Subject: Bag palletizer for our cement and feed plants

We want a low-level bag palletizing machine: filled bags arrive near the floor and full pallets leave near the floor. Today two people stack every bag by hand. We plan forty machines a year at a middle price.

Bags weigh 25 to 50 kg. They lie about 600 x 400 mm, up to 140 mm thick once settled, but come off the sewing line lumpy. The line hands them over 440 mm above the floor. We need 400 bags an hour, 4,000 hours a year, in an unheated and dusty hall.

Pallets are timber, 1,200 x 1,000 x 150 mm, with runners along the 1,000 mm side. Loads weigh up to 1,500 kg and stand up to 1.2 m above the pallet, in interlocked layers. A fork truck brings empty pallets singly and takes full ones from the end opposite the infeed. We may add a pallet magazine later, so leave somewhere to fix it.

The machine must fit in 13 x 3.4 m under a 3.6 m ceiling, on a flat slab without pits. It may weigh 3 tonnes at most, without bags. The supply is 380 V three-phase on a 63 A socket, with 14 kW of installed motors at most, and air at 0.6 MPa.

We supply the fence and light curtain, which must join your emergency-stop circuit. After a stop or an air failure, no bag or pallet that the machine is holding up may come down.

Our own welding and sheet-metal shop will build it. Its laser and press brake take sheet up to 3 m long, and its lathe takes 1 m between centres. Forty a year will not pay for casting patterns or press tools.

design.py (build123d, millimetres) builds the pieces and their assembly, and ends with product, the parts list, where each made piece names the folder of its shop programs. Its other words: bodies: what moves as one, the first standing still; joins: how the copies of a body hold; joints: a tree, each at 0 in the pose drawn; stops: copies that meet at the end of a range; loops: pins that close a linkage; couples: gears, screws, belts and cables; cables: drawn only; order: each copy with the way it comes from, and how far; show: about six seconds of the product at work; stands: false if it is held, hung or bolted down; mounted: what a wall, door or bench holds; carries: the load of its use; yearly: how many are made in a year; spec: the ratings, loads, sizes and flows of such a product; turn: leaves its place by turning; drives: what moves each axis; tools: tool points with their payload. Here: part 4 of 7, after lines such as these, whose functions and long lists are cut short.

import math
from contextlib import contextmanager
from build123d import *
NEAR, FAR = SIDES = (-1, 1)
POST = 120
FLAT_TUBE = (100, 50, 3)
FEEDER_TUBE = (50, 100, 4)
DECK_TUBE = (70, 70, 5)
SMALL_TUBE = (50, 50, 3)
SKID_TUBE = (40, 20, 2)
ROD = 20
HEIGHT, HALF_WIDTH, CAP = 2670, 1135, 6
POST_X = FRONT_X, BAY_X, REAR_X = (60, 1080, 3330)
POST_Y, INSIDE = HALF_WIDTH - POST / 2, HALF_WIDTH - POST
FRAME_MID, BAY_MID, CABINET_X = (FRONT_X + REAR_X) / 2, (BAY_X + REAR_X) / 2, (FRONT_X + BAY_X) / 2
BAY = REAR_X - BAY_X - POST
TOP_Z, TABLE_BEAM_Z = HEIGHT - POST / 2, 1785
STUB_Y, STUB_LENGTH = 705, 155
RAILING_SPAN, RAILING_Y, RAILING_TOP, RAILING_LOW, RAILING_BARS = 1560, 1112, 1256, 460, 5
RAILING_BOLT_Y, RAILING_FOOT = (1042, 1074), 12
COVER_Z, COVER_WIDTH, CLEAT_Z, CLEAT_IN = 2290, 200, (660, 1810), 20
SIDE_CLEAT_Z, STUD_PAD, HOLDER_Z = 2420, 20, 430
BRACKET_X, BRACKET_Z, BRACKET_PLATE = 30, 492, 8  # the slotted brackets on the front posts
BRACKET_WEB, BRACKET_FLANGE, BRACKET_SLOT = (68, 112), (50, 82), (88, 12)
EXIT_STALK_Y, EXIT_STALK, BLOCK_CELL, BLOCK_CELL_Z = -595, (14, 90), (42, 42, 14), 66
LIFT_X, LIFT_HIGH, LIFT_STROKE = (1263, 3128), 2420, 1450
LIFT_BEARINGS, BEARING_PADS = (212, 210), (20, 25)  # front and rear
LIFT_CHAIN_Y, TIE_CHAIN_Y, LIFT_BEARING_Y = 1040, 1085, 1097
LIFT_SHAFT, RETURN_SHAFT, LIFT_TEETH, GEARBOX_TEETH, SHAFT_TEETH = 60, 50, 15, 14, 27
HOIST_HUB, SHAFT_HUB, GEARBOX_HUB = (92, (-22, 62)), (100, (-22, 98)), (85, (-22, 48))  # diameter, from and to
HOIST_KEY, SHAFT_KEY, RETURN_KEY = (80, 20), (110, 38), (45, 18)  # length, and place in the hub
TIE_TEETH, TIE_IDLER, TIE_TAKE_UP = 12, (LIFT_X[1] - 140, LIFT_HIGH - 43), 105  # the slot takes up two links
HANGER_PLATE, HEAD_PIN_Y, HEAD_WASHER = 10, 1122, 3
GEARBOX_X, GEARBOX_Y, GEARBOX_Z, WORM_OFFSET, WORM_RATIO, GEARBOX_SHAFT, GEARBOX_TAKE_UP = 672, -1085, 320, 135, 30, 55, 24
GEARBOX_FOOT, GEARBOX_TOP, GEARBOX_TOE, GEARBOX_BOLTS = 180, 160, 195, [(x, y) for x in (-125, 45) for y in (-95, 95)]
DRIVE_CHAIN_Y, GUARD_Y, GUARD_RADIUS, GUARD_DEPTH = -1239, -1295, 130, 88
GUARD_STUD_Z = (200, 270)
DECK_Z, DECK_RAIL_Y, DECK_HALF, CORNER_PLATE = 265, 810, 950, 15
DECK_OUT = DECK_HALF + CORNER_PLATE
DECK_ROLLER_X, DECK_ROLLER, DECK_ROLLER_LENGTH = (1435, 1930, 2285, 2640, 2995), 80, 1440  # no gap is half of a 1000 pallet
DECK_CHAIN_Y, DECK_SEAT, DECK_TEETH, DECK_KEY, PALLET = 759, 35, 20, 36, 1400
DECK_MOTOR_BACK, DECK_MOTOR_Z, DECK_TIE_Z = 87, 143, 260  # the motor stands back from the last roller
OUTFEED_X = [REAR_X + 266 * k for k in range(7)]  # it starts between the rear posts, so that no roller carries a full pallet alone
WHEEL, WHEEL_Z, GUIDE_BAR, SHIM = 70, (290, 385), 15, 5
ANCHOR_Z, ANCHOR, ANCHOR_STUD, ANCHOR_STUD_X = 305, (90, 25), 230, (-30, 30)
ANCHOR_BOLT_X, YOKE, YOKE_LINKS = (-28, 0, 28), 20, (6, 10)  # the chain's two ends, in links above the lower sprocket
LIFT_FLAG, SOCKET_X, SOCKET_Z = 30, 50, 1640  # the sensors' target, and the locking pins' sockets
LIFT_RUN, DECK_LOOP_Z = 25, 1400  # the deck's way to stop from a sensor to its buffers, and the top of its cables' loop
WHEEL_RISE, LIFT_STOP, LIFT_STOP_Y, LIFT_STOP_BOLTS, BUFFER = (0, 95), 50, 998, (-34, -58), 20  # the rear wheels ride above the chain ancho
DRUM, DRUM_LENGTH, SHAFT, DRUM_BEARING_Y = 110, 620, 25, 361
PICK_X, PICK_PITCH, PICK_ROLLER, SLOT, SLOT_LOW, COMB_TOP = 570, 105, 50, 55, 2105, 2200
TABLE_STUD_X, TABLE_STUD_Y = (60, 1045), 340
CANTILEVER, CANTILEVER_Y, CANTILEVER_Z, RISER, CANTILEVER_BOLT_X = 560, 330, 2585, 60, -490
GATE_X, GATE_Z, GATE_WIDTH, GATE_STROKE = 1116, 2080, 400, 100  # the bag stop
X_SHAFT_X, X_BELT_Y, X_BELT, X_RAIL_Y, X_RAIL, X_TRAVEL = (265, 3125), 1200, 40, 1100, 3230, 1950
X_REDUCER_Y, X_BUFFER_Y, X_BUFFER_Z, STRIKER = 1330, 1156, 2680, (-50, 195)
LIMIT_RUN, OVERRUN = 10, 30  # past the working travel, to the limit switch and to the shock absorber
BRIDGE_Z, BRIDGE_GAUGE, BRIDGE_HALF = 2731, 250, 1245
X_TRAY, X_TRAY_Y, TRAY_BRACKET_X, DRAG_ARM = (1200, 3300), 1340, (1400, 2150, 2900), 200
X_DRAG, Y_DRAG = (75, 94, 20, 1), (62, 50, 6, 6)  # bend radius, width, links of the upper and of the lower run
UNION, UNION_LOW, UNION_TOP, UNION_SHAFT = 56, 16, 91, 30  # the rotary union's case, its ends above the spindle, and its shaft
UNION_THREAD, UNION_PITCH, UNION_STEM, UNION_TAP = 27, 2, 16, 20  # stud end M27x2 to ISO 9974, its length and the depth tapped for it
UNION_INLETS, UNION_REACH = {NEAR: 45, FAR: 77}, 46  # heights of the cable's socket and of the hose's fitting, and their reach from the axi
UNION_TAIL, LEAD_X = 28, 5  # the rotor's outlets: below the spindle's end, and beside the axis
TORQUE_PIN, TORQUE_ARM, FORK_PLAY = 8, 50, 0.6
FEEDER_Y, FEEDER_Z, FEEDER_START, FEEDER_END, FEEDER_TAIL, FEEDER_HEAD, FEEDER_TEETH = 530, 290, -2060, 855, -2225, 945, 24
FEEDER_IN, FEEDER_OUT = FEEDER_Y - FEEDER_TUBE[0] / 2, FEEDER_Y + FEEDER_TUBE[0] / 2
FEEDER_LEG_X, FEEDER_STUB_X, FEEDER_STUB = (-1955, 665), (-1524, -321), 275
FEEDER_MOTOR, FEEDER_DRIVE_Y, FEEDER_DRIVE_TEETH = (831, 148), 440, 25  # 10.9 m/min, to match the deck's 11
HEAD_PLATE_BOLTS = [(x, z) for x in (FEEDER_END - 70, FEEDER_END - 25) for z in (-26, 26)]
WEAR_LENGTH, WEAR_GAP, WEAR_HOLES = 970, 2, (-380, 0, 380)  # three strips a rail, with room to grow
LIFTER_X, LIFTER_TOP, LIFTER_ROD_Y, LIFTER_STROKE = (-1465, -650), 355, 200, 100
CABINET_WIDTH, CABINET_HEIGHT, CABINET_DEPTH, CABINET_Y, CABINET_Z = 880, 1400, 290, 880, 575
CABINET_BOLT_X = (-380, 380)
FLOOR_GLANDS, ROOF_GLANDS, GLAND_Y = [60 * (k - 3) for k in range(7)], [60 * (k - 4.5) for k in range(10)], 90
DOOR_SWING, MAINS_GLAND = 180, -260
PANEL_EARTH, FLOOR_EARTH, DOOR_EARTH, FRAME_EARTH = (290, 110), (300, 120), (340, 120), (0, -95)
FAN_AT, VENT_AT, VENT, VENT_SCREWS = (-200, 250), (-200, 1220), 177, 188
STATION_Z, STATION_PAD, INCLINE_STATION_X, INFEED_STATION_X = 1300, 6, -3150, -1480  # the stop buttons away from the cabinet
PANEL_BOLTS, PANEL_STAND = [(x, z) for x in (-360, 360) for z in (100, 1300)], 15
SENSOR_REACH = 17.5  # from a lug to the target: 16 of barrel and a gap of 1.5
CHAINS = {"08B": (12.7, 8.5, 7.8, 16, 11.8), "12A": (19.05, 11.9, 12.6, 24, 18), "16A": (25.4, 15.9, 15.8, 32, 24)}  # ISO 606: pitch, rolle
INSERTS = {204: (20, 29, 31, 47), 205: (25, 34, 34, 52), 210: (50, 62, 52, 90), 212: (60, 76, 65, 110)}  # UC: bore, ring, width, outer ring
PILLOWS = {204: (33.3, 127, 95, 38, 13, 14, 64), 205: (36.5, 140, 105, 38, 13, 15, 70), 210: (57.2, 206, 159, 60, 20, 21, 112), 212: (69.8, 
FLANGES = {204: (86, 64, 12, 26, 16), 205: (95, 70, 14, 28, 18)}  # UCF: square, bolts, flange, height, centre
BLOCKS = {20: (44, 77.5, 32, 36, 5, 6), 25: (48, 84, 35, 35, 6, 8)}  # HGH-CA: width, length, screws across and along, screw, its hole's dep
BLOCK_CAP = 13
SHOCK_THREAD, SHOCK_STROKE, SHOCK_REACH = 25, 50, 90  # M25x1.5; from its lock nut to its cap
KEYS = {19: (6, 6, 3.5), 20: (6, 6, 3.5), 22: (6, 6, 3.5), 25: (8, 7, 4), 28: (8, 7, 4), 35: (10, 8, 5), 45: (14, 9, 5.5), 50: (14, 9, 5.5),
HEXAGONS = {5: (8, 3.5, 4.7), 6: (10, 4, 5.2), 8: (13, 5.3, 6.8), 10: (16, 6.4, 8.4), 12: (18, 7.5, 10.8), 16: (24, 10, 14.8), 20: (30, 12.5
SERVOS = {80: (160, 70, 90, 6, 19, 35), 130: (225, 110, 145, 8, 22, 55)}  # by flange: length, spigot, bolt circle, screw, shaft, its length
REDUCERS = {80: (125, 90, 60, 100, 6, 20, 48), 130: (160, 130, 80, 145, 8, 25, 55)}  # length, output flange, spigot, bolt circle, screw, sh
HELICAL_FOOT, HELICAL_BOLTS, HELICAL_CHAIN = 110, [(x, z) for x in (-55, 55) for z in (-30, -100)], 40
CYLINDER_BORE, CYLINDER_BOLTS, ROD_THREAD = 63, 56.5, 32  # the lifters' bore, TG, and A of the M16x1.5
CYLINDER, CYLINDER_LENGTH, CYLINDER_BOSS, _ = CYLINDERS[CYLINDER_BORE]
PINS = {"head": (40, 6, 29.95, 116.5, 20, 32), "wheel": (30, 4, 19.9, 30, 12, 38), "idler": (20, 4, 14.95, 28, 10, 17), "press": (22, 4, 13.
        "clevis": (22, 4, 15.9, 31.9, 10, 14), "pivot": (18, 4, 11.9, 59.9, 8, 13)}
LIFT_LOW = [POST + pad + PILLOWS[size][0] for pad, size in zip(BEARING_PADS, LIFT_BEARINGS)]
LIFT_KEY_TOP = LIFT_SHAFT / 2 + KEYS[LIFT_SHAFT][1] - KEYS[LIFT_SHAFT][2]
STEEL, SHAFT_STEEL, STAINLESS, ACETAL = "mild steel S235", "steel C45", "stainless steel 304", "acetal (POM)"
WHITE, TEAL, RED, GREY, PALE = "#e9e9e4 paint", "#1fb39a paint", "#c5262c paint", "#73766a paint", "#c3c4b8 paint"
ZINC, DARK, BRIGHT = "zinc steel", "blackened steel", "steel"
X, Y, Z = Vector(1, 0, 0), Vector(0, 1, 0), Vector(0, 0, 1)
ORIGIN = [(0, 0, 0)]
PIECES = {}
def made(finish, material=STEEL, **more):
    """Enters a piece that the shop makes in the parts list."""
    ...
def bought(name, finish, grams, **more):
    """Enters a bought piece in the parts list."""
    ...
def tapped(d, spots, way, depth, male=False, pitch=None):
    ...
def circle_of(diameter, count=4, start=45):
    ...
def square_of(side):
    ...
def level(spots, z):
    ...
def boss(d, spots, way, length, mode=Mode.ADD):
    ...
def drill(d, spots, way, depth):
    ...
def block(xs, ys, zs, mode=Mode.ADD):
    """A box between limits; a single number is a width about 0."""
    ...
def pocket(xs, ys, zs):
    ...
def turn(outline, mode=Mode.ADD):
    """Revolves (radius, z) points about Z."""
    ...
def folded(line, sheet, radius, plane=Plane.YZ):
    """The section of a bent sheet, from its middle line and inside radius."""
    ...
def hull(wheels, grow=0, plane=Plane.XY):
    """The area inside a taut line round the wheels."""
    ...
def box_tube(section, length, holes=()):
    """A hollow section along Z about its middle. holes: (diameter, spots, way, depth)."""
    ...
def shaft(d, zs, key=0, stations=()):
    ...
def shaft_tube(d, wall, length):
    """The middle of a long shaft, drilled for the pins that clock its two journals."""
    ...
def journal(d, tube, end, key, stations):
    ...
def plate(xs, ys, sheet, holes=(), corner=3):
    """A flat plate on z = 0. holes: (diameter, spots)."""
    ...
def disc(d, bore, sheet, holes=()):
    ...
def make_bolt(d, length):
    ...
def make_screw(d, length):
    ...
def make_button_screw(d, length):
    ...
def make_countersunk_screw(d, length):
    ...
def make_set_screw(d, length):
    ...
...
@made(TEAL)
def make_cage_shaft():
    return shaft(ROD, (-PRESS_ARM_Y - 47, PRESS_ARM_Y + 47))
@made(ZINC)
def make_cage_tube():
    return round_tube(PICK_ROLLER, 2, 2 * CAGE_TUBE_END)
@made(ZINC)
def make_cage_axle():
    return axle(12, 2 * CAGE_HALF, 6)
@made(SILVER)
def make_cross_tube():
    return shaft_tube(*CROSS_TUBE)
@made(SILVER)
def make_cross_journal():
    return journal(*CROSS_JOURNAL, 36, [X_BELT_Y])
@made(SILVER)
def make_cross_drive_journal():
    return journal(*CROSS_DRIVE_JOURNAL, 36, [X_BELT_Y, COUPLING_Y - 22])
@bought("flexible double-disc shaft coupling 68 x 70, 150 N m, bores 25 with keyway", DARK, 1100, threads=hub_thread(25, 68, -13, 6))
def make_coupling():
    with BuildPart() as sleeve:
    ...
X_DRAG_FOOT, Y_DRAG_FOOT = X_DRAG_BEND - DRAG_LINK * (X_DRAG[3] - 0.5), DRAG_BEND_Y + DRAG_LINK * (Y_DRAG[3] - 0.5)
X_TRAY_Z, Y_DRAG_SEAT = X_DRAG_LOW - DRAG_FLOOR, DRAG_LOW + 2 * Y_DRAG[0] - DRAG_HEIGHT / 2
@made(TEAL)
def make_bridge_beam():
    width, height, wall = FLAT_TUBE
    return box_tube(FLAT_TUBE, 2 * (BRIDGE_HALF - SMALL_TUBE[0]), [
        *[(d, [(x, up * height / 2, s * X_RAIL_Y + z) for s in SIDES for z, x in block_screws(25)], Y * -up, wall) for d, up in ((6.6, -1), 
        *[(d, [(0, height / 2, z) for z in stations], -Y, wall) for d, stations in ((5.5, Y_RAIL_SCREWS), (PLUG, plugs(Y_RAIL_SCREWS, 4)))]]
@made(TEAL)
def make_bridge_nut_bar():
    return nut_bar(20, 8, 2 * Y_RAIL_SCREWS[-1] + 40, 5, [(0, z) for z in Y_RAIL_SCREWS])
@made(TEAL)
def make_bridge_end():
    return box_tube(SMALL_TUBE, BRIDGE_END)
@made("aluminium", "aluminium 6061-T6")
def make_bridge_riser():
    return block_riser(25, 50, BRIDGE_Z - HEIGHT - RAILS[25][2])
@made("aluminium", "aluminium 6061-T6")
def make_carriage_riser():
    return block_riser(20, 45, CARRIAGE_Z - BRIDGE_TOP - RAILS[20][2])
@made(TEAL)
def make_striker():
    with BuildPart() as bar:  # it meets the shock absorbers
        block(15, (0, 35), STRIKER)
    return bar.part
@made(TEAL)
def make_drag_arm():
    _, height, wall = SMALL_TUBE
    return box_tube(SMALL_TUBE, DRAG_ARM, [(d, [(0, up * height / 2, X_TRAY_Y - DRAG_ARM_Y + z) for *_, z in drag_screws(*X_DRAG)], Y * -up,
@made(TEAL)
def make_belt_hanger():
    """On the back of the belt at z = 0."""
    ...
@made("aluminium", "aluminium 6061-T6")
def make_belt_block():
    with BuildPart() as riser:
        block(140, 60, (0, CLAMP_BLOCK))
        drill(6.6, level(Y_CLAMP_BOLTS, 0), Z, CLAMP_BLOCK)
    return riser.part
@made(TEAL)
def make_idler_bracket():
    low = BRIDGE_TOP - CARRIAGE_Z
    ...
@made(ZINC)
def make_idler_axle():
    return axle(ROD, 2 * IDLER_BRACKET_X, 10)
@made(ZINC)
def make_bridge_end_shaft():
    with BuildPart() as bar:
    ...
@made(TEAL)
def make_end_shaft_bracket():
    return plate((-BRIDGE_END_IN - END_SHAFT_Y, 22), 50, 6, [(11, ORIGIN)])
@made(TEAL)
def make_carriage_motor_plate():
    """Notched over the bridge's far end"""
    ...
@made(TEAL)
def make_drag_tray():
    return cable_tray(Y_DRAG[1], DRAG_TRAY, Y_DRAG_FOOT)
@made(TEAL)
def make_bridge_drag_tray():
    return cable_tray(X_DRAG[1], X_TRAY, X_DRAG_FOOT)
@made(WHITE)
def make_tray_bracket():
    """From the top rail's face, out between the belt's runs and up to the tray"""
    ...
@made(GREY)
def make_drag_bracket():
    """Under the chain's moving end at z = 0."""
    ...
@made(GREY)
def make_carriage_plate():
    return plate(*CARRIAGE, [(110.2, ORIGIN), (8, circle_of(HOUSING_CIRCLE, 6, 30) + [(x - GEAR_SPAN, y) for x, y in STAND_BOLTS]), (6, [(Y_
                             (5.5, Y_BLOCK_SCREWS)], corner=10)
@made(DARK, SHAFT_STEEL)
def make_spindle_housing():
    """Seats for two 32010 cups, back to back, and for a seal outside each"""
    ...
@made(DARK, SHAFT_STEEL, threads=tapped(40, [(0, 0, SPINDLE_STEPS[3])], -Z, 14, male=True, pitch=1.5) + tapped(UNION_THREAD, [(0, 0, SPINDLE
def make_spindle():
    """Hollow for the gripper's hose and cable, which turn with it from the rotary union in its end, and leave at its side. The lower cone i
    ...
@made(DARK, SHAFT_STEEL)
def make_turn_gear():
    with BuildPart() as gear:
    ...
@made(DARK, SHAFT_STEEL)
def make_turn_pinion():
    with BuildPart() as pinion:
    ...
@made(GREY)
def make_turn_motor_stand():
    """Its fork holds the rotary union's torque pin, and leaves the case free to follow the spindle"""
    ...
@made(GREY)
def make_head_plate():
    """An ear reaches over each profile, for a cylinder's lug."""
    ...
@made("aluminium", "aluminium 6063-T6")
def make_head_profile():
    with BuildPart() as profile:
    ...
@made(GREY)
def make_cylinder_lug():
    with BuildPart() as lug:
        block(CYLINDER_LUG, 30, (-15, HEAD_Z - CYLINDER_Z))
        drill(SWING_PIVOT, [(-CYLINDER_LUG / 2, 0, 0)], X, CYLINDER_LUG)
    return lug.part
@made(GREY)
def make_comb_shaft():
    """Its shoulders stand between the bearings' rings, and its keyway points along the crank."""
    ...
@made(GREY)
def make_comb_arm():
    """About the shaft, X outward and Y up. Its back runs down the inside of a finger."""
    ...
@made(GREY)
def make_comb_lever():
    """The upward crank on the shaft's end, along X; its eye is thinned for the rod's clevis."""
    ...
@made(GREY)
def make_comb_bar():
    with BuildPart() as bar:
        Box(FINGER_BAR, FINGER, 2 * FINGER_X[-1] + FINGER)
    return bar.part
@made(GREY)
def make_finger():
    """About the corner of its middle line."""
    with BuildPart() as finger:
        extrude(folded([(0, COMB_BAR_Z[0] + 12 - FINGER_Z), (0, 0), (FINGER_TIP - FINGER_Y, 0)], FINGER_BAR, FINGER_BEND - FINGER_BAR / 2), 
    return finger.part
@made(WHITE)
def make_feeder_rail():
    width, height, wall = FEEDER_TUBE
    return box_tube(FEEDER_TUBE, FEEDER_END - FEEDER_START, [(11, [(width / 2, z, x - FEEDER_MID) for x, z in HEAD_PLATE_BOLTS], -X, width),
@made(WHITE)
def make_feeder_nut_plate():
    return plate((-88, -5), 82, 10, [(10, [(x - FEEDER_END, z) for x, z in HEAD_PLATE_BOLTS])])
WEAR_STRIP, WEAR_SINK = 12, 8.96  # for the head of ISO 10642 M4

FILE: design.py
@made("white plastic", ACETAL)
def make_wear_strip():
    with BuildPart() as strip:
        Box(45, WEAR_STRIP, WEAR_LENGTH)
        with Locations(*[Plane((0, WEAR_STRIP / 2, z), z_dir=Y).location for z in WEAR_HOLES]):
            CounterSinkHole(2.4, WEAR_SINK / 2, WEAR_STRIP, 90)  # ISO 273 coarse
    return strip.part


@made(WHITE)
def make_feeder_stub():
    return box_tube(FEEDER_TUBE, FEEDER_STUB)


@made(WHITE)
def make_feeder_leg():
    return box_tube(FLAT_TUBE, FEEDER_Z - 5)


@made(WHITE)
def make_feeder_foot():
    return plate(110, 64, 5, [(6, ORIGIN)])


@made(WHITE)
def make_feeder_cross():
    return box_tube(FLAT_TUBE, 2 * FEEDER_IN)


@made(WHITE)
def make_feeder_low_cross():
    return box_tube(FLAT_TUBE, 2 * (FEEDER_IN - FLAT_TUBE[1]))


@made(WHITE)
def make_feeder_skid():
    return box_tube(SKID_TUBE, 2 * FEEDER_IN - 40)


@made(WHITE)
def make_feeder_motor_plate():
    return motor_plate((-95, 175), 6)


@made(WHITE)
def make_lifter_cross():
    top = FLAT_TUBE[1] / 2
    return box_tube(FLAT_TUBE, 2 * FEEDER_IN, [(CYLINDER_BOSS + 1, [(0, top, 0)], -Y, 2 * top), (22, [(0, top, s * LIFTER_ROD_Y) for s in SIDES], -Y, 2 * top),
                                               *[(d, [(x, up * top, z) for x, z in square_of(CYLINDER_BOLTS)], Y * -up, FLAT_TUBE[2]) for d, up in ((9, -1), (15, 1))]])


@made("white plastic", ACETAL)
def make_lifter_bush():
    with BuildPart() as bush:
        turn([(8.1, 6), (15, 6), (15, 0), (10.95, 0), (10.95, -55), (10, -56), (8.1, -56)])
    return bush.part


@bought("push-on retaining clip for a 22 shaft", DARK, 4, material="spring steel")
def make_bush_clip():
    return disc(38, 21.9, 0.5)


@made(WHITE)
def make_lifter_bar():
    with BuildPart() as bar:
        extrude(folded([(-48, -40), (-48, -2), (48, -2), (48, -40)], 4, 4, Plane.XZ), 290, both=True)
    return bar.part


@made(WHITE, threads=tapped(16, ORIGIN, Z, STUD_PAD, pitch=1.5))
def make_rod_pad():
    return plate(50, 50, STUD_PAD, [(16, ORIGIN)])  # for the M16x1.5 of an ISO 15552 rod


@made(BRIGHT)
def make_lifter_guide():
    return shaft(16, (-305, 0))


@made(WHITE)
def make_tail_fork():
    with BuildPart() as fork:
        with BuildSketch():
            add(hull([(-52, -32, 18), (FEEDER_START - FEEDER_TAIL - 2, -48, 2), (FEEDER_START - FEEDER_TAIL - 2, 48, 2), (-52, 32, 18)]))
            with Locations((-40, 0)):
                SlotOverall(150, ROD + 0.3, mode=Mode.SUBTRACT)
        extrude(amount=5)
    return fork.part


TAIL_ROD_Y, TAIL_LUG_X = 42, 65


@made(WHITE)
def make_tail_lug():
    return plate(44, (FEEDER_TUBE[0] / 2 - TAIL_ROD_Y, 16), 8, [(11, ORIGIN)])


@made(DARK, SHAFT_STEEL)
def make_tail_axle():
    with BuildPart() as bar:
        Cylinder(ROD / 2, 2 * TAIL_ROD_Y + 28)
        drill(10, [(-ROD, 0, s * TAIL_ROD_Y) for s in SIDES], X, 2 * ROD)
    return bar.part


@made(TEAL)
def make_feeder_head_plate():
    return plate((-180, 52), 100, 10, [(30, ORIGIN), (10, square_of(FLANGES[205][1])), (11, [(x - FEEDER_HEAD, z) for x, z in HEAD_PLATE_BOLTS])])


FEEDER_SPROCKETS = [(FEEDER_DRIVE_Y, FAR), (FEEDER_Y, FAR), (FEEDER_Y, NEAR)]
FEEDER_JOURNAL = (SHAFT, FEEDER_SHAFT_TUBE, FEEDER_OUT + 48)


@made(WHITE)
def make_feeder_shaft_tube():
    return shaft_tube(*FEEDER_SHAFT_TUBE)


@made(WHITE)
def make_feeder_drive_journal():
    return journal(*FEEDER_JOURNAL, 25, [FEEDER_DRIVE_Y - SMALL_KEY_IN, FEEDER_Y - SMALL_KEY_IN])  # alike at both ends, so the shaft fits either way round


# ---------------------------------------------------------------- cabinet: its back on y = 0 and its floor on z = 0

CABINET_SHEET, CABINET_LIP = 1.5, 30
SCREEN_AT, STOP_AT, RESET_AT, ISOLATOR_AT = (0, 950), (240, 950), (240, 880), (260, 1150)


@made(PALE)
def make_cabinet_shell():
    side, back, front = (CABINET_WIDTH - CABINET_SHEET) / 2, CABINET_SHEET / 2, CABINET_DEPTH - CABINET_SHEET / 2
    half = [(side, back), (side, front), (CABINET_WIDTH / 2 - CABINET_LIP, front)]
    with BuildPart() as shell:
        extrude(folded([(-x, y) for x, y in half[::-1]] + half, CABINET_SHEET, 2, Plane.XY.offset(2)), CABINET_HEIGHT - 4, dir=Z)
    return shell.part


def cabinet_end(holes=()):
    return plate(CABINET_WIDTH, (0, CABINET_DEPTH), 2, [(11, [(x, POST_Y - CABINET_Y) for x in CABINET_BOLT_X]), *holes])


@made(PALE)
def make_cabinet_floor():
    return cabinet_end([(25.4, [(x, GLAND_Y) for x in FLOOR_GLANDS]), (32.4, [(MAINS_GLAND, GLAND_Y)]), (6.6, [FLOOR_EARTH])])


@made(PALE)
def make_cabinet_roof():
    return cabinet_end([(25.4, [(x, GLAND_Y) for x in ROOF_GLANDS])])


@made(PALE)
def make_panel_rail():
    with BuildPart() as rail:
        block(25, PANEL_STAND, (70, 1330))
        drill(8, [(0, PANEL_STAND / 2, z) for _, z in PANEL_BOLTS[:2]], -Y, PANEL_STAND)
    return rail.part


# The devices on the panel: x and height
PANEL = [("Breaker row", -150, 1120), ("Power supply", 120, 1120), ("Main contactor", 220, 1120), ("Main contactor", 290, 1120), ("Controller", -200, 920), ("Safety relay", -30, 920),
         ("Large servo drive", -270, 660), ("Small servo drive", -160, 660), ("Small servo drive", -70, 660), ("Lift inverter", 230, 660), ("Motor starter row", -100, 390),
         ("Pick inverter", 160, 390), ("Terminal row", 0, 190), ("Terminal row", 0, 1260)]


@made(ZINC, "galvanised steel DX51D")
def make_mounting_panel():
    return plate(780, (70, 1330), 2.5, [(9, PANEL_BOLTS), (6.6, [PANEL_EARTH]), (5.5, [(x, z + s * (DEVICES[name][1] / 2 + 10)) for name, x, z in PANEL for s in SIDES])])


DOOR_DEPTH, LOCK_AT, HINGE_Z = 20, (-CABINET_WIDTH / 2 + 55, 700), (250, 1150)
DOOR_UNITS = [("Filter fan", FAN_AT, VENT, VENT_SCREWS), ("Outlet filter", VENT_AT, VENT, VENT_SCREWS), ("Main isolator", ISOLATOR_AT, ISOLATOR_CUT, ISOLATOR_SCREWS)]


@made(PALE)
def make_cabinet_door():
    """Its outside on z = 0"""
    edge = lambda width: [(s * (width - 2) / 2, z) for s, z in ((-1, -DOOR_DEPTH), (-1, -1), (1, -1), (1, -DOOR_DEPTH))]
    spot = lambda x, z: (x, CABINET_HEIGHT / 2 - z)
    with BuildPart() as door:
        extrude(folded(edge(CABINET_WIDTH - 8), 2, 2, Plane.XZ), CABINET_HEIGHT / 2 - 6, both=True)
        extrude(folded(edge(CABINET_HEIGHT), 2, 2), CABINET_WIDTH / 2 - 10, both=True)
        with Locations(spot(*SCREEN_AT)):
            Box(240, 170, 4, mode=Mode.SUBTRACT)
            drill(5.5, SCREEN_SCREWS, -Z, 2)
        for _, place, cut, apart in DOOR_UNITS:
            with Locations(spot(*place)):
                Box(cut, cut, 4, mode=Mode.SUBTRACT)
                drill(5.5, square_of(apart), -Z, 2)
        drill(6.6, [spot(*DOOR_EARTH)], -Z, 2)
        drill(22.4, [spot(*STOP_AT), spot(*RESET_AT), spot(*LOCK_AT)], -Z, 2)
    return door.part


@bought("weld-on hinge 16 x 100, steel", PALE, 80, material=STEEL)
def make_hinge_pin_half():
    with BuildPart() as half:
        turn([(0, -50), (8, -50), (8, 0), (4.95, 0), (4.95, 26), (6, 26), (6, 30), (0, 30)])
        block((-8, 0), (-20, -3), (-50, 0))
    return half.part


@bought("weld-on hinge 16 x 100, steel", PALE, 70, material=STEEL)
def make_hinge_socket_half():
    with BuildPart() as half:
        turn([(0, 50), (8, 50), (8, 0.05), (5, 0.05), (5, 25.9), (6.05, 25.9), (6.05, 30.1), (0, 30.1)])
        block((-12, -7), 6, (0.05, 50))
    return half.part


@bought("quarter-turn cabinet lock M22 for a triangular key", "chrome", 50, threads=tapped(22, ORIGIN, -Z, 14, male=True, pitch=1))
def make_lock_body():
    with BuildPart() as lock:
        turn([(6.05, -16), (11, -16), (11, 0), (14, 0), (13, 4), (6.05, 4)])
        pocket((-9, 2), (-2, 9), (-16, -14))  # the quadrant that ends the turn
    return lock.part


LOCK_REACH = DOOR_DEPTH + CABINET_SHEET

@bought("quarter-turn cabinet lock M22 for a triangular key", "chrome", 40, threads=tapped(6, [(0, 0, -LOCK_REACH - 3.5)], Z, 12))
def make_lock_spindle():
    with BuildPart() as spindle:
        turn([(0, -LOCK_REACH), (8, -LOCK_REACH), (8, -16.05), (6, -16.05), (6, 4.05), (10, 4.05), (10, 8), (0, 8)])
        with BuildSketch(Plane.XY.offset(8)):
            RegularPolygon(4.6, 3)
        extrude(amount=5)
        block(8, 8, (-LOCK_REACH - 3.5, -LOCK_REACH))
        block((-8, 0), 4, (-16.05, -14.2))
        drill(6, [(0, 0, -LOCK_REACH - 3.5)], Z, 12)
    return spindle.part


@made(ZINC)
def make_lock_cam():
    with BuildPart() as cam:
        add(plate((-42, 10), 20, 4))
        pocket(8.2, 8.2, (0, 4))
    return cam.part


def gland(thread):
    r = thread / 2
    with BuildPart() as body:  # its rubber insert, with a hole for each cable, is left out
        turn([(r - 3.5, -10), (r, -10), (r, 0), (r + 3.5, 0), (r + 3.5, 18), (r - 0.5, 24), (r - 3.5, 24)])
    return body.part


@bought("cable gland M25x1.5", "black plastic", 20, threads=tapped(25, ORIGIN, -Z, 10, male=True, pitch=1.5))
def make_gland():
    return gland(25)


@bought("cable gland M32x1.5", "black plastic", 35, threads=tapped(32, ORIGIN, -Z, 10, male=True, pitch=1.5))
def make_mains_gland():
    return gland(32)


@bought("gland lock nut M32x1.5", "black plastic", 6, threads=tapped(32, ORIGIN, Z, 6, pitch=1.5))
def make_mains_gland_nut():
    return disc(42, 32, 6)


@bought("gland lock nut M25x1.5", "black plastic", 4, threads=tapped(25, ORIGIN, Z, 6, pitch=1.5))
def make_gland_nut():
    return disc(34, 25, 6)


# ---------------------------------------------------------------- rotary union for the gripper's air and signals: the spindle's end on z = 0

ROTARY_UNION = "rotary union with slip ring, one air passage of 6 for 8 hose, 1 MPa, 12 circuits 24 V 1.5 A, M12 socket, 250 rpm, rotor M27x2, with torque pin"


@bought(ROTARY_UNION, "aluminium", 350)
def make_rotary_union():
    """The case, which rides on the rotor. Its ball bearings, seals and brushes are left out"""
    pin = [(-TORQUE_ARM, 0, 0)]
    with BuildPart() as case:
        boss(TORQUE_PIN, pin, Z, UNION_LOW)
        chamfer(case.edges().sort_by(Axis.Z)[0], 1)
        extrude(hull([(0, 0, UNION / 4), (-TORQUE_ARM, 0, TORQUE_PIN)], plane=Plane.XY.offset(UNION_LOW)), 8, dir=Z)
        boss(UNION, [(0, 0, UNION_LOW)], Z, UNION_TOP - UNION_LOW)
        boss(14, [(0, 0, z) for z in UNION_INLETS.values()], Y, UNION_REACH)  # keyed socket and push-in fitting
        drill(UNION_SHAFT + 0.1, ORIGIN, Z, UNION_TOP - 23.95)
        drill(UNION_SHAFT + 12.1, [(0, 0, UNION_LOW + 5.95)], Z, 7.1)
        drill(6, [(0, 0, UNION_INLETS[FAR])], Y, UNION_REACH)
        drill(8, ORIGIN, Z, UNION_INLETS[FAR] + 4)
    return case.part


@bought(ROTARY_UNION, BRIGHT, 300, threads=tapped(UNION_THREAD, ORIGIN, -Z, UNION_STEM, male=True, pitch=UNION_PITCH))
def make_union_rotor():
    """It seats by its collar. A flying lead and a push-in fitting hang from its stem."""
    with BuildPart() as rotor:
        turn([(0, -UNION_STEM), (UNION_THREAD / 2 - 1, -UNION_STEM), (UNION_THREAD / 2, 1 - UNION_STEM), (UNION_THREAD / 2, 0), (19, 0), (19, 2), (0, 2)])
        with BuildSketch():
            RegularPolygon(16, 6, major_radius=False)
        extrude(amount=UNION_LOW - 1)
        boss(UNION_SHAFT, ORIGIN, Z, UNION_TOP - 24)
        boss(UNION_SHAFT + 12, [(0, 0, UNION_LOW + 6)], Z, 7)
        for side, d in zip(SIDES, (9, 12)):
            boss(d, [(side * LEAD_X, 0, 0)], -Z, UNION_TAIL)
        drill(6, [(LEAD_X, 0, 10)], -Z, UNION_TAIL + 10)
        drill(8, ORIGIN, Z, UNION_TOP)
    return rotor.part


# ---------------------------------------------------------------- the record of places, joins and steps

PLACES, STANDARD, PHOTOCELLS = {}, {}, {}
BODIES = {"frame": []}
JOINS, JOINTS, COUPLES, LOOPS, STOPS, DRIVES, ORDER = [], [], [], [], [], [], []
frames, bodies, benches, detours = [Location()], ["frame"], [ORDER], [[]]


def at(x=0, y=0, z=0, axis=Z, side=None):
    """A place with the piece's Z along axis and its X along side."""
    return Plane((x, y, z), x_dir=side or (Y if abs(axis.X) > 0.9 else X), z_dir=axis).location


def along(place, axis=Z):
    return (place * Pos(axis)).position - place.position


def spot(*point):
    return [round(v, 4) for v in (frames[-1] * Pos(*point)).position]


def heading(way):
    return [round(v, 6) for v in along(frames[-1], way)]


@contextmanager
def within(stack, item):
    stack.append(item)
    yield item
    stack.pop()


def local(place):
    return within(frames, frames[-1] * place)


def on(body):
    return within(bodies, body)


def reached(*moves):
    """For steps in a tight corner: the further moves that lead out into the open."""
    return within(detours, [heading(move) for move in moves])


def half_turn(side, x=0):
    """The far side's pieces serve the near side, turned about an upright axis at x."""
    return local(Location((x, 0, 0), 0 if side == FAR else 180))


def joint(name, point, axis=Y, type="hinge", **more):
    """A new body that moves on the present one."""
    JOINTS.append({"name": name, "type": type, "on": bodies[-1], "moves": name, "at": spot(*point), "axis": heading(axis), **more})
    BODIES[name] = []
    return name


def step(names, way):
    """way: the move or moves that take the copies out from their place, or a word for what is made up in place."""
    entry = {"put": list(names)}
    if isinstance(way, str):
        entry["in_place"] = way
    elif benches[-1] and (isinstance(way, list) or detours[-1]):
        entry["path"] = [heading(move) for move in (way if isinstance(way, list) else [way])] + detours[-1]
    elif benches[-1]:
        entry.update({"from": heading(way.normalized()), "travel": round(way.length, 1)})
    benches[-1].append(entry)


@contextmanager
def group(name, way=Z * 300):
    """Built aside, then put in as one."""
    with within(benches, []) as steps:
        yield
    benches[-1].append({"group": name, "steps": steps})
    step(["@" + name], way)


def copy_of(piece, place, **joins):
    places = PLACES.setdefault(piece, [])
    places.append(frames[-1] * place)
    name = f"{piece}-{len(places)}"
    BODIES[bodies[-1]].append(name)
    JOINS.extend([name, other, kind] for kind, others in joins.items() for other in ([others] if isinstance(others, str) else others))
    return name


def put(piece, place, way=Z * 150, **joins):
    name = copy_of(piece, place, **joins)
    step([name], way)
    return name


def lined(piece, place, way, liners, **joins):
    """A hollow section with its nut bars or plates, each (piece, place in the section, way in), as one."""
    with group(f"{piece} {len(PLACES.get(piece, [])) + 1} lined", way), local(place):
        name = put(piece, at(), **joins)
        for liner in liners:
            put(*liner, weld=name)
    return name


def unit(way, *parts):
    """The parts of one bought unit, each (piece, place, body)."""
    names = []
    for piece, place, body in parts:
        with on(body or bodies[-1]):
            names.append(copy_of(piece, place))
    step(names, way)
    return names


FASTENERS = {"Bolt": ("ISO4017", make_bolt, ZINC), "Screw": ("ISO4762", make_screw, DARK), "Button screw": ("ISO7380", make_button_screw, ZINC),
             "Countersunk screw": ("ISO10642", make_countersunk_screw, DARK), "Set screw": ("ISO4026", make_set_screw, DARK), "Stud": ("ROD", make_stud, DARK), "Nut": ("ISO4032", make_nut, ZINC),
             "Nyloc nut": ("ISO7040", make_nyloc_nut, ZINC), "Washer": ("ISO7089", make_washer, ZINC), "Dowel": ("ISO2338", make_dowel, BRIGHT)}

def fasten(kind, sizes, points, way, travel=None, **joins):
    """Standard parts at these points, with their Z along way."""
    norm, make, finish = FASTENERS[kind]
    size = "M" * (kind != "Dowel") + "x".join(map(str, sizes))
    piece = f"{kind} {size}"
    PIECES[piece], STANDARD[piece] = {"bought": f"{norm} {size}", "finish": finish}, (make, sizes)
    names = [copy_of(piece, at(*point, way), **joins) for point in points]
    step(names, way * (travel or sizes[-1] + 2))
    return names


def nuts(d, points, way, travel=None, kind="Nut"):
    return fasten(kind, (d,), points, way, travel or 1.6 * d)


def bolts(d, length, points, way, grip=None, kind="Bolt", travel=None, nut="Nut"):
    """Heads bear at the points; with grip, each has a nut that far below."""
    names = fasten(kind, (d, length), points, way, travel)
    if grip:
        nuts(d, [Vector(point) - way * grip for point in points], -way, length - grip + 1, nut)
    return names


def screws(d, length, points, way, grip=None, travel=None):
    return bolts(d, length, points, way, grip, "Screw", travel)


def key(d, length, place):
    """In the keyway on the +X side of a shaft along the place's Z."""
    width, height, depth = KEYS[d]
    piece = f"Key {width}x{height}x{length}"
    PIECES[piece], STANDARD[piece] = {"bought": f"parallel key DIN 6885 A {width}x{height}x{length}", "finish": BRIGHT, "material": SHAFT_STEEL}, (make_key, (width, height, length))
    put(piece, place * at(d / 2 - depth, 0, 0, X, Z), along(place, X) * 10)


def hub(piece, place, bore, screw, screw_z, travel, keyed=None, sunk=0):
    """A wheel slid on along its Z over its key (length, z), and its set screw (d, length), which may be sunk in its hole."""
    with local(place):
        if keyed:
            key(bore, keyed[0], Pos(0, 0, keyed[1]))
        name = put(piece, at(), Z * travel)
        fasten("Set screw", screw, [(0, bore / 2 + screw[1], screw_z)], Y, screw[1] + sunk + 2)
    return name


def lift_hub(piece, place, sizes, travel, keyed):
    """A sprocket on the lift shaft, with a set screw on the shaft and one on its key."""
    z = sizes[1][1] - 11
    name = hub(piece, place, LIFT_SHAFT, (10, 16), z, travel, keyed, sunk=4)
    with local(place):
        fasten("Set screw", (10, 16), [(LIFT_KEY_TOP + 16, 0, z)], X)
    return name


def drive_sprocket(place, travel, keyed=False, piece="Drive sprocket"):
    return hub(piece, place, SHAFT, (6, 10), 17, travel, keyed and (25, SMALL_KEY_IN))


def bearing(kind, size, place, shaft_copy, body, way):
    """A housed bearing on the present body, with its ring clamped on the other body's shaft."""
    bore = INSERTS[size][0]
    pieces, centre = ((f"Pillow block {bore}", f"Pillow ring {bore}"), 0) if kind is PILLOWS else ((f"Flange bearing {bore}", f"Flange ring {bore}"), FLANGES[size][4])
    _, ring = unit(way, (pieces[0], place, None), (pieces[1], place * Pos(0, 0, centre), body))
    JOINS.append([ring, shaft_copy, "clamp"])  # the ring's locking collar and its screw are left out


def pillow_bolts(size, places, d, length, under=None, nut="Nut"):
    height, _, apart, _, _, foot, _ = PILLOWS[size]
    bolts(d, length, [(place * Pos(s * apart / 2, foot - height, 0)).position for place in places for s in SIDES], along(places[0], Y), under and foot + under, nut=nut)


def flange_bolts(size, place, length):
    with local(place):
        bolts(10, length, level(square_of(FLANGES[size][1]), FLANGES[size][2]), Z, travel=length + 25)


def pin(kind, piece, place, wall, washer=0, moves=()):
    """A shoulder pin, and its lock nut behind a wall and a washer of these thicknesses. moves: the nut's further way out, in the product's axes."""
    *_, length, thread, run = PINS[kind]
    with local(place):
        name = put(piece, at(), Z * -(length + run + 2))
        if washer:
            fasten("Washer", (thread,), [(0, 0, length + wall)], Z, run + 1)
        with within(detours, [list(move) for move in moves] or detours[-1]):
            nuts(thread, [(0, 0, length + wall + washer)], Z, run - wall + 1, "Nyloc nut" if thread > 8 else "Nut")
    return name


def chain(piece, place, driver, *followers):
    """driver and followers: (joint, wheel)."""
    name = put(piece, place, "threaded")  # laid in open, then closed by a connecting link, a splice or its clamps
    COUPLES.extend({"follows": body, "drive": driver[0], "between": [wheel, driver[1]], "belt": name} for body, wheel in followers)
    return name


def drive(name, by, rated, peak, speed, **more):
    DRIVES.append({"joint": name, "by": list(by), "rated": rated, "peak": peak, "speed": speed, **more})


def welded_roller(pieces, x, z, length, tilt=0):
    """Shaft, end discs and tube, along Y. The discs butt on the tube's ends and are centred in a jig."""
    with local(at(x, 0, z, Y) * Rot(0, 0, tilt)):
        tube = put(pieces[2], at())
        discs = [put(pieces[1], at(0, 0, s * length / 2, Z * s), Z * s * 50, weld=tube) for s in SIDES]
        return put(pieces[0], Rot(0, 0, -tilt), Z * (length + 200), weld=discs), tube


def torque_tube(name, pieces, size, x, z, way=Z):
    """pieces: the tube and its near and far journal. Gives the journals by side."""
    d, _, length = size
    journals = {}
    with group(name + " weldment", way):
        tube = put(pieces[0], at(x, 0, z, Y))
        for side, piece in zip(SIDES, pieces[1:]):
            journals[side] = put(piece, at(x, 0, z, Y * side), Y * side * (SOCKET + 10), weld=tube)
            fasten("Dowel", (CLOCK_PIN, 30), [(x, side * (length - SOCKET) / 2, z + d / 2 - 31)], Z, 34, press=journals[side])
    return journals


def servo_gear(name, flange, output_body, turned=Location()):
    """A reducer with its face on z = 0, then its servo. Gives the output shaft and the motor's two parts."""
    length = REDUCERS[flange][0]
    _, _, circle, screw, *_ = SERVOS[flange]
    size, back = "Large" if flange > 100 else "Small", at(0, 0, -length)
    rotor = joint(f"{name.lower()} rotor", (0, 0, -length), Z)
    _, sun, output = unit(Z * -70, (f"{name} reducer", at(), None), (f"{name} sun", back, rotor), (f"{name} output", turned, output_body))
    motor = unit(Z * -70, (f"{size} servo", back, None), (f"{size} rotor", back, rotor))
    screws(screw, 25, level(circle_of(circle), -length - 10), -Z)
    return output, motor, {"follows": rotor, "drive": output_body, "between": [sun, output], "unit": True}


def sensor(piece, lug):
    return put(piece, lug * Pos(0, 0, 6), along(lug) * 30)


def photocell(task, lug):
    PHOTOCELLS[task] = sensor("Photocell", lug)


def earth_stud(place, sheet, *moves):
    """A bolt through bare sheet, with a nut to hold it and one for the ring lugs."""
    with local(place):
        with reached(*moves):
            bolts(6, 20, [(0, 0, -sheet)], -Z)
        for k in range(2):
            nuts(6, [(0, 0, k * HEXAGONS[6][2])], Z, 20)


def mount_device(piece, place, length, grip=None):
    with local(place):
        put(piece, at(), Z * 60)
        screws(5, length, [(0, s * (DEVICES[piece][1] / 2 + 10), 3) for s in SIDES], Z, grip)


def stop_station(pad):
    mount_device("Stop station", pad * Pos(0, 0, STATION_PAD), 8)


def guided_cylinder(name):
    """With its slide on z = 0, screwed to a plate on its +X side."""
    body = joint(name, (0, 0, 60), -Z, "slide", range=[0, GATE_STROKE])
    drive(body, unit(Z * -200, ("Press cylinder", at(), None), ("Press slide", at(), body)), 360, 480, 300)  # at 0.6 MPa
    screws(6, 50, [(-17, y, z) for y, z in PRESS_SCREWS], -X)
    return body


def fixed_end(width, tray):
    """A drag chain's two feet, screwed on from beneath its tray."""
    with local(tray):
        step([copy_of("Drag foot", at(*point)) for point in foot_screws(width)], Z * 40)
        screws(5, 12, [(x, y, -2) for x, y, _ in foot_screws(width)], -Z)


# ---------------------------------------------------------------- assembly

SHOCK_OFF = OVERRUN + SHOCK_REACH
X_BUFFERS = [at(x + end * SHOCK_OFF, side * X_BUFFER_Y, X_BUFFER_Z, X * -end, Y * -end) for side in SIDES for end, x in zip(SIDES, (PICK_X + STRIKER[0], PICK_X + X_TRAVEL + STRIKER[1]))]
LIMIT_OFF = BRIDGE_GAUGE + BLOCKS[25][1] / 2 - BLOCK_CAP + LIMIT_RUN
X_SENSORS = [at(x, X_RAIL_Y - BLOCKS[25][1] / 2 - SENSOR_REACH, HEIGHT + 30, -Y) for x in (PICK_X - LIMIT_OFF, PICK_X + X_TRAVEL + LIMIT_OFF)]
LIFT_SENSORS = [at(BAY_X + FACE, CORNER_Y, z, -X, -Z) for z in (DECK_LOW + LIFT_RUN, DECK_LOW + LIFT_FLAG + LIFT_STROKE - LIFT_RUN)]  # each stays on to the end of the stroke
X_TRAY_PLACE = at(X_DRAG_FOOT, X_TRAY_Y, X_TRAY_Z)
STATIONS = {NEAR: at(POST, -POST_Y, STATION_Z, X), FAR: at(REAR_X + FACE, POST_Y, STATION_Z, X)}
PIN_HOLDERS = [at(REAR_X + FACE, side * POST_Y, HOLDER_Z, Z, -Y) for side in SIDES]
EXIT_SENSOR = at(REAR_X - 3, EXIT_STALK_Y, HEIGHT + EXIT_STALK[1], -X, -Y)  # it sees the bridge come over the pallet
HEAD_SENSOR = at(BAY_X - FACE - 30, -POST_Y + 10, 2240, -Y, Z)
STACK_SENSOR = at(BAY_X + FACE + 6, 500, TABLE_BEAM_Z - FACE + EXIT_STALK[1], X, Y)  # it looks into the bay for the top of the stack
DECK_TIE_BACK = DECK_MOTOR_BACK + HELICAL_FOOT + 8 + SMALL_TUBE[0] / 2
DECK_SENSOR = at(DECK_ROLLER_X[-1] - DECK_TIE_BACK - SMALL_TUBE[0] / 2 - 30, 550, DECK_TIE_Z + 15, -Z, -Y)  # it stops the pallet by its front edge
OUTFEED_SENSOR = at(OUTFEED_X[-1] - DECK_TIE_BACK + SMALL_TUBE[0] / 2 + 30, 200, DECK_TIE_Z + 15, -Z, Y)
GEARBOX_JACK = at(GEARBOX_X + GEARBOX_TOE + 5, GEARBOX_Y, GEARBOX_Z - GEARBOX_FOOT + 11, X)
GATE = at(GATE_X, 0, GATE_Z, -Z)
PALLET_X = DECK_SENSOR.position.X - PALLET / 2


def build_frame():
    with group("frame weldment"):
        posts = {}
        for side in SIDES:
            with group(f"side frame {side}", Y * side * 300):
                posts[side] = side_frame(side)
            if side == NEAR:
                rails = [("Cross rail", k, z) for k, z in ((0, FACE), (1, FACE), (2, FACE), (0, TABLE_BEAM_Z), (1, TABLE_BEAM_Z), (2, TOP_Z))]
                cross = [(put(piece, at(POST_X[k], 0, z, -Y), Y * 150, weld=posts[NEAR][k]), k) for piece, k, z in rails]
                roots = [("Root nut plate", at(WALL - FACE, 0, s * CANTILEVER_Y, X, Z), Z * s * 800) for s in SIDES]
                cross.append((lined("Front top beam", at(FRONT_X, 0, TOP_Z, -Y), Y * 150, roots, weld=posts[NEAR][0]), 0))
        JOINS.extend([rail, posts[FAR][k], "weld"] for rail, k in cross)
        for k, x in enumerate(TABLE_STUD_X):
            for side in SIDES:
                put("Stud pad", at(x, side * TABLE_STUD_Y, TABLE_BEAM_Z + FACE), weld=cross[3 + k][0])
        for side in SIDES:
            put("Beam stub", at(FLAT_TUBE[1] / 2 + 2, side * STUB_Y, TABLE_BEAM_Z - FACE - STUB_LENGTH / 2, Z, Y), Z * -50, weld=cross[3][0])
        put("Photocell stalk", STACK_SENSOR * Pos(0, 0, -6), X * 50, weld=cross[4][0])
        put("Gate post", GATE * at(24, 0, 0, X), X * 50, weld=cross[4][0])
        holders = [put("Pin holder", place, X * 50, weld=posts[side][2]) for side, place in zip(SIDES, PIN_HOLDERS)]
        for side in SIDES:
            web = put("Slotted bracket web", at(BRACKET_X - BRACKET_PLATE / 2, side * (INSIDE - BRACKET_WEB[0] / 2), BRACKET_Z, X), X * -80, weld=posts[side][0])
            for up in SIDES:
                put("Slotted bracket flange", at(BRACKET_X, side * (INSIDE - BRACKET_FLANGE[1] / 2), BRACKET_Z + up * BRACKET_WEB[1] / 2, Z * up), X * -80, weld=[web, posts[side][0]])
        put("Photocell stalk", EXIT_SENSOR * Pos(0, 0, -6), weld=cross[5][0])
    for place, holder in zip(PIN_HOLDERS, holders):
        put("Locking pin", place * Pos(0, 60, 2), rests=holder)
    for side in SIDES:
        stop_station(STATIONS[side])
    fixed_end(X_DRAG[1], X_TRAY_PLACE)
    put("Beacon", at(-STUD_PAD, POST_Y, TOP_Z + 10, -X), X * -30)
    for place in X_BUFFERS:
        put("Shock absorber", place, along(place) * 100)
    for place in X_SENSORS + LIFT_SENSORS:
        sensor("Proximity sensor", place)
    photocell("head", HEAD_SENSOR)
    for place in (EXIT_SENSOR, STACK_SENSOR):
        with local(place):
            put("Block photocell", at(), Z * 40)
            screws(5, 20, level(BLOCK_CELL_SCREWS, BLOCK_CELL[2]), Z)


def side_frame(side):
    y, out = side * POST_Y, Y * side
    front = put("Corner post", at(FRONT_X, y, (HEIGHT - CAP) / 2))
    short = [put("Short base rail", at(CABINET_X, y, FACE, X), X * 150, weld=front)]
    if side == FAR:
        short += [put("Cabinet rail", at(CABINET_X, y, z, X, Y * up), X * 150, weld=front) for z, up in ((CABINET_Z - 25, 1), (CABINET_Z + CABINET_HEIGHT + SHIM + 25, -1))]
    bay = put("Bay post", at(BAY_X, y, (HEIGHT - POST) / 2), X * 150, weld=short)
    feet = [("Railing nut bar", at(sum(RAILING_BOLT_Y) / 2 - POST_Y, FACE - WALL - 4, end * RAILING_SPAN / 2), Z * end * 350) for end in SIDES]
    base = lined("Long base rail", at(BAY_MID, y, FACE, X * side, out), X * 150, feet, weld=bay)
    plates = [("Bearing nut plate", at(FACE - WALL, 0, x - FRAME_MID, -X), Z * end * 250) for end, x in zip(SIDES, X_SHAFT_X)]
    top = lined("Top rail", at(FRAME_MID, y, TOP_Z, X * side, out), Z * 150, [("Rail nut bar", at(X_RAIL_Y - POST_Y, FACE - WALL - 4), Z * X_RAIL), *plates], weld=[front, bay])
    rear = put("Corner post", at(REAR_X, y, (HEIGHT - CAP) / 2), X * 150, weld=[base, top])
    for x, post in ((FRONT_X, front), (REAR_X, rear)):
        put("Post cap", at(x, y, HEIGHT - CAP), weld=post)
    for x, pad in zip(LIFT_X, ("Front bearing pad", "Bearing pad")):
        put(pad, at(x, side * LIFT_BEARING_Y, POST), weld=base)
        put("Inner hanger", at(x, side * INSIDE, LIFT_HIGH, -out, X * side), -out * 50, weld=top)
        put("Outer hanger", at(x, side * HEAD_PIN_Y, LIFT_HIGH, -out, X * side), Z * -50, weld=top)
    put("Tie hanger", at(TIE_IDLER[0], side * (TIE_CHAIN_Y - PINS["wheel"][3] / 2 - SHIM), TIE_IDLER[1], -out, X * side), Z * -50, weld=top)
    put("Station pad", STATIONS[side], X * 50, weld=front if side == NEAR else rear)
    for end, post, rise in zip(SIDES, (bay, rear), WHEEL_RISE):
        put("Guide bar", at(BAY_MID + end * (BAY - GUIDE_BAR) / 2, side * GUIDE_Y, rise, Z, X * side), -out * 100, weld=post)
        if end != side:
            put("Pin socket", at(BAY_MID + end * (BAY / 2 + SOCKET_X), side * CORNER_Y, SOCKET_Z, Z, X * side), -out * 50, weld=post)
        for piece, z in (("Cover cleat", CLEAT_Z[0]), ("Cover cleat", CLEAT_Z[1]), ("Side cleat", SIDE_CLEAT_Z)):
            put(piece, at(BAY_MID + end * (BAY / 2 - CLEAT_IN), side * HALF_WIDTH, z, out, X * -end), out * 50, weld=post)
    put("Side cleat", at(BAY_MID, side * HALF_WIDTH, HEIGHT - POST - CLEAT_IN, out, -Z), out * 50, weld=top)
    tray = put("Belt tray", at(FRAME_MID, side * HALF_WIDTH, TRAY_TOP, Z, X * side), out * 50, weld=top)
    for place in X_BUFFERS:
        if place.position.Y * side > 0:
            put("Buffer lug", place * Pos(0, 0, -SHOCK_LUG), weld=[tray, top])
    if side == NEAR:
        put("Stud pad", GEARBOX_JACK, weld=put("Gearbox plate", at(GEARBOX_X, GEARBOX_Y, POST), weld=short))
        put("Sensor lug", HEAD_SENSOR, X * -50, weld=bay)
        for z in GUARD_STUD_Z:
            put("Guard stud", at(BAY_X, (GUARD_Y + 2 - HALF_WIDTH) / 2, z, out), out * 50, weld=bay)
    else:
        put("Bridge motor bracket", at(X_SHAFT_X[1], X_REDUCER_Y, TOP_Z, Y, Z), out * 50, weld=rear)
        arms = [put("Tray bracket", at(x, HALF_WIDTH, TOP_Z, X), out * 50, weld=top) for x in TRAY_BRACKET_X]
        put("Bridge drag tray", X_TRAY_PLACE, weld=arms)
        put("Stud pad", at(0, y, TOP_Z + 10, -X), X * -50, weld=front)
        put("Valve plate", at(*VALVE_PLATE, -Y) * Pos(0, 0, -10), -out * 50, weld=[bay, short[1]])
        for place in X_SENSORS:
            put("Sensor lug", place, weld=top)
        for place in LIFT_SENSORS:
            put("Sensor lug", place, -out * 50, weld="Guide bar-3")
    return front, bay, rear


def stub_wheel(name, piece, z, wall, *moves):
    """A wheel on a pin that stands along Z on a wall and its shims."""
    put("Shim pack", at(), Z * 20)
    with on(joint(name, (0, 0, SHIM + 15), Z * heading(Z)[1])) as body:
        wheel = put(piece, at(0, 0, SHIM + z), Z * 60)
    pin("wheel", "Wheel pin", at(0, 0, SHIM + PINS["wheel"][3], -Z), SHIM + wall, moves=moves)
    return body, wheel


def build_lift():
    STOPS.append({"joint": "lift", "at": 0, "between": ["Guide wheel-3", lift_stops(1)]})
    shafts, wheels, heads, chains = [], {}, {}, {}
    for name, x, z, size in zip(("front", "rear"), LIFT_X, LIFT_LOW, LIFT_BEARINGS):
        body = joint(f"{name} lift shaft", (x, 0, z))
        seats = [at(x, side * LIFT_BEARING_Y, z, -Y) for side in SIDES]
        with group(f"{name} lift shaft unit", [Z * 20, X * (BAY_MID - x), Z * 500]):
            with on(body):
                if name == "front":
                    journals = dict.fromkeys(SIDES, put("Lift shaft", at(x, 0, z, Y)))
                    fit = lambda place: lift_hub("Hoist sprocket", place, HOIST_HUB, -300, HOIST_KEY)
                else:
                    journals = torque_tube(body, ("Lift tube", "Lift journal", "Lift journal"), LIFT_TUBE, x, z)
                    fit = lambda place: hub("Lift sprocket", place, RETURN_SHAFT, (10, 16), 34, -150, RETURN_KEY)
                for side in SIDES:
                    wheels[x, side] = body, fit(at(x, side * LIFT_CHAIN_Y, z, Y * -side))
            for side, seat in zip(SIDES, seats):
                bearing(PILLOWS, size, seat, journals[side], body, Y * side * 200)
        for seat in seats:
            pillow_bolts(size, [seat], 16, 45)
        shafts.append(body)
    for side, name in zip(SIDES, ("near", "far")):
        for end, x in zip(("front", "rear"), LIFT_X):
            with on(joint(f"{name} {end} head sprocket", (x, side * LIFT_CHAIN_Y, LIFT_HIGH))) as body:
                heads[x, side] = body, put("Head sprocket", at(x, side * LIFT_CHAIN_Y, LIFT_HIGH, Y * side), Z * -150)
            pin("head", "Head pin", at(x, side * HEAD_PIN_Y, LIFT_HIGH, Y * -side), 0.5, HEAD_WASHER)
        with local(at(TIE_IDLER[0], side * TIE_CHAIN_Y, TIE_IDLER[1], Y * side) * Pos(0, 0, -PINS["wheel"][3] / 2 - SHIM)):
            idler = stub_wheel(f"{name} tie idler", "Tie idler", PINS["wheel"][3] / 2, HANGER_PLATE, Y * -side * 100, Z * 400)
        chain("Tie chain", at(LIFT_X[0], side * TIE_CHAIN_Y, LIFT_HIGH, -Y), *[heads[x, side] for x in LIFT_X], idler)
    build_deck()
    for side in SIDES:
        front, rear = [(x, side) for x in LIFT_X]
        chains[side] = chain("Lift chain", at(LIFT_X[0], side * LIFT_CHAIN_Y, LIFT_LOW[0], -Y), wheels[front], heads[front])
        chain("Rear lift chain", at(LIFT_X[1], side * LIFT_CHAIN_Y, LIFT_LOW[1], -Y), heads[rear], wheels[rear])
        with on("lift"):
            screws(8, 55, [(x, side * (LIFT_CHAIN_Y + YOKE_WIDTH / 2), LIFT_LOW[end] + z) for end, x in enumerate(DECK_BEAM_X) for z in chain_ends(end)], Y * side)
    COUPLES.append({"follows": shafts[0], "drive": "lift", "ratio": -360 / (LIFT_TEETH * CHAINS["16A"][0]), "between": [wheels[LIFT_X[0], NEAR][1], "Chain anchor-1"], "belt": chains[NEAR]})

    with local(at(GEARBOX_X, GEARBOX_Y, GEARBOX_Z)):
        output_body, rotor = joint("gearbox output", (0, 0, 0)), joint("lift rotor", (WORM_OFFSET, 0, GEARBOX_TOP), Z)
        flange = at(WORM_OFFSET, 0, GEARBOX_TOP, -Z, -X)
        _, output, worm = unit(Z * 100, ("Lift gearbox", at(), None), ("Lift output", at(axis=-Y), output_body), ("Lift worm", flange, rotor))
        bolts(16, 60, level(GEARBOX_BOLTS, 22 - GEARBOX_FOOT), Z, 42)
        motor = unit(Z * 100, ("Lift motor", flange, None), ("Lift rotor", flange, rotor))
        for x, y in MOTOR_BOLTS:
            with reached(Vector(x, y) / 2):
                bolts(12, 40, [(WORM_OFFSET + x, y, GEARBOX_TOP + 14)], Z)
    with local(GEARBOX_JACK), group("gearbox jack", Z * 35):
        bolts(16, 60, [(0, 0, 55)], Z)
        nuts(16, [(0, 0, STUD_PAD + HEXAGONS[16][2])], -Z, 45)
    COUPLES.append({"follows": rotor, "drive": output_body, "ratio": WORM_RATIO, "between": [worm, output], "unit": True})
    with on(output_body), reached(Z * -55):
        small = hub("Gearbox sprocket", at(GEARBOX_X, DRIVE_CHAIN_Y, GEARBOX_Z, Y), GEARBOX_SHAFT, (10, 16), GEARBOX_HUB[1][1] - 11, -80)
    with on(shafts[0]):
        large = lift_hub("Shaft sprocket", at(LIFT_X[0], DRIVE_CHAIN_Y, LIFT_LOW[0], Y), SHAFT_HUB, -130, SHAFT_KEY)
    chain("Gearbox chain", at(GEARBOX_X, DRIVE_CHAIN_Y, GEARBOX_Z, -Y), (shafts[0], large), (output_body, small))
    drive("lift", motor, 18700, 38000, 158, brake=True)  # 26.5 N m x 57.9 x 0.8 for the worm x 0.93 for chains and guides, on a radius of 61; the gearbox gives 636 N m
    with group("lift guard", Y * -200), local(at(GEARBOX_X, GUARD_Y + 2, GEARBOX_Z, -Y)):
        parts = [put("Guard face", at())]
        for end in SIDES:
            parts.append(put("Guard rim", at(*(GUARD_SPAN / 2), -Z, GUARD_SPAN * end), Z * -100, weld=parts))
    screws(8, 16, [(BAY_X, GUARD_Y, z) for z in GUARD_STUD_Z], -Y)


def lift_stops(up):
    """Buffers for the guide wheels: under the front pair, or over all four. Gives the last."""
    for end, rise in zip(SIDES[:1] if up > 0 else SIDES, WHEEL_RISE):
        for side in SIDES:
            with reached(Y * -side * 100), local(at(BAY_MID + end * ((BAY - LIFT_STOP) / 2 - GUIDE_BAR), side * LIFT_STOP_Y, LIFT_STOP_Z[up] + rise, Z * up, X * -end)):
                put("Lift stop", at(), X * 2)
                bolts(8, 60, [(LIFT_STOP / 2, 0, z) for z in LIFT_STOP_BOLTS], X)
                buffer = put("Buffer", at((WHEEL - LIFT_STOP) / 2), Z * 20)
    return buffer


def build_deck():
    with on(joint("lift", (BAY_MID, 0, DECK_Z), Z, "slide", range=[0, LIFT_STROKE])):
        with group("deck", Z * HEIGHT):
            beams = [put("Deck beam", at(DECK_BEAM_X[0], 0, DECK_Z, -Y))]
            rails = [lined("Deck rail", at(DECK_MID, side * DECK_RAIL_Y, DECK_Z, X), Z * 150, [("Deck nut bar", at(0, DECK_TUBE[1] / 2 - DECK_TUBE[2] - 5), Z * DECK_RAIL)], weld=beams) for side in SIDES]
            beams.append(put("Deck beam", at(DECK_BEAM_X[1], 0, DECK_Z, -Y), weld=rails))
            tie = put("Deck tie", at(DECK_ROLLER_X[-1] - DECK_TIE_BACK, 0, DECK_TIE_Z, -Y), weld=rails)
            for end, piece in enumerate(("Front corner plate", "Rear corner plate")):
                for side in SIDES:
                    put(piece, at(DECK_BEAM_X[end], (side * (DECK_HALF + DECK_OUT) + CORNER_PLATE) / 2, DECK_Z, -Y), Y * side * 50, weld=beams[end])
            roller_track("deck", DECK_ROLLER_X, ["Long deck chain"] + ["Deck chain"] * 3, tie, DECK_SENSOR)
            for n, (x, side, z) in enumerate((x, side, z + rise) for x, rise in zip(WHEEL_X, WHEEL_RISE) for side in SIDES for z in WHEEL_Z):
                with local(at(x, side * DECK_OUT, z, Y * side)):
                    stub_wheel(f"guide wheel {n + 1}", "Guide wheel", 0.2, CORNER_PLATE)
        for end, x in enumerate(DECK_BEAM_X):
            for side in SIDES:
                with local(at(x, side * LIFT_CHAIN_Y, 0, Z, X * side)):
                    chain_anchor(f"chain anchor {end} {side}", [LIFT_LOW[end] + z for z in chain_ends(end)])
    STOPS.append({"joint": "lift", "at": LIFT_STROKE, "between": ["Guide wheel-8", lift_stops(-1)]})


def chain_anchor(name, yokes):
    """About the chain's strand. yokes: their heights."""
    studs = lambda z: [(x, 0, z) for x in ANCHOR_STUD_X]
    nut = HEXAGONS[12][2]
    with group(name, Y * 200):
        put("Chain anchor", at(0, 0, ANCHOR_Z))
        fasten("Stud", (12, ANCHOR_STUD), studs(ANCHOR_Z + ANCHOR_STUD - 13), Z, 45)
        nuts(12, studs(ANCHOR_Z), -Z)
        for z in yokes:
            nuts(12, studs(z - YOKE / 2 - nut), Z, ANCHOR_STUD)
            put("Chain yoke", at(0, 0, z - YOKE / 2), Z * ANCHOR_STUD)
            nuts(12, studs(z + YOKE / 2), Z, ANCHOR_STUD)
    bolts(12, 40, [(x, DECK_HALF - LIFT_CHAIN_Y, ANCHOR_Z + ANCHOR[1] / 2) for x in ANCHOR_BOLT_X], -Y)
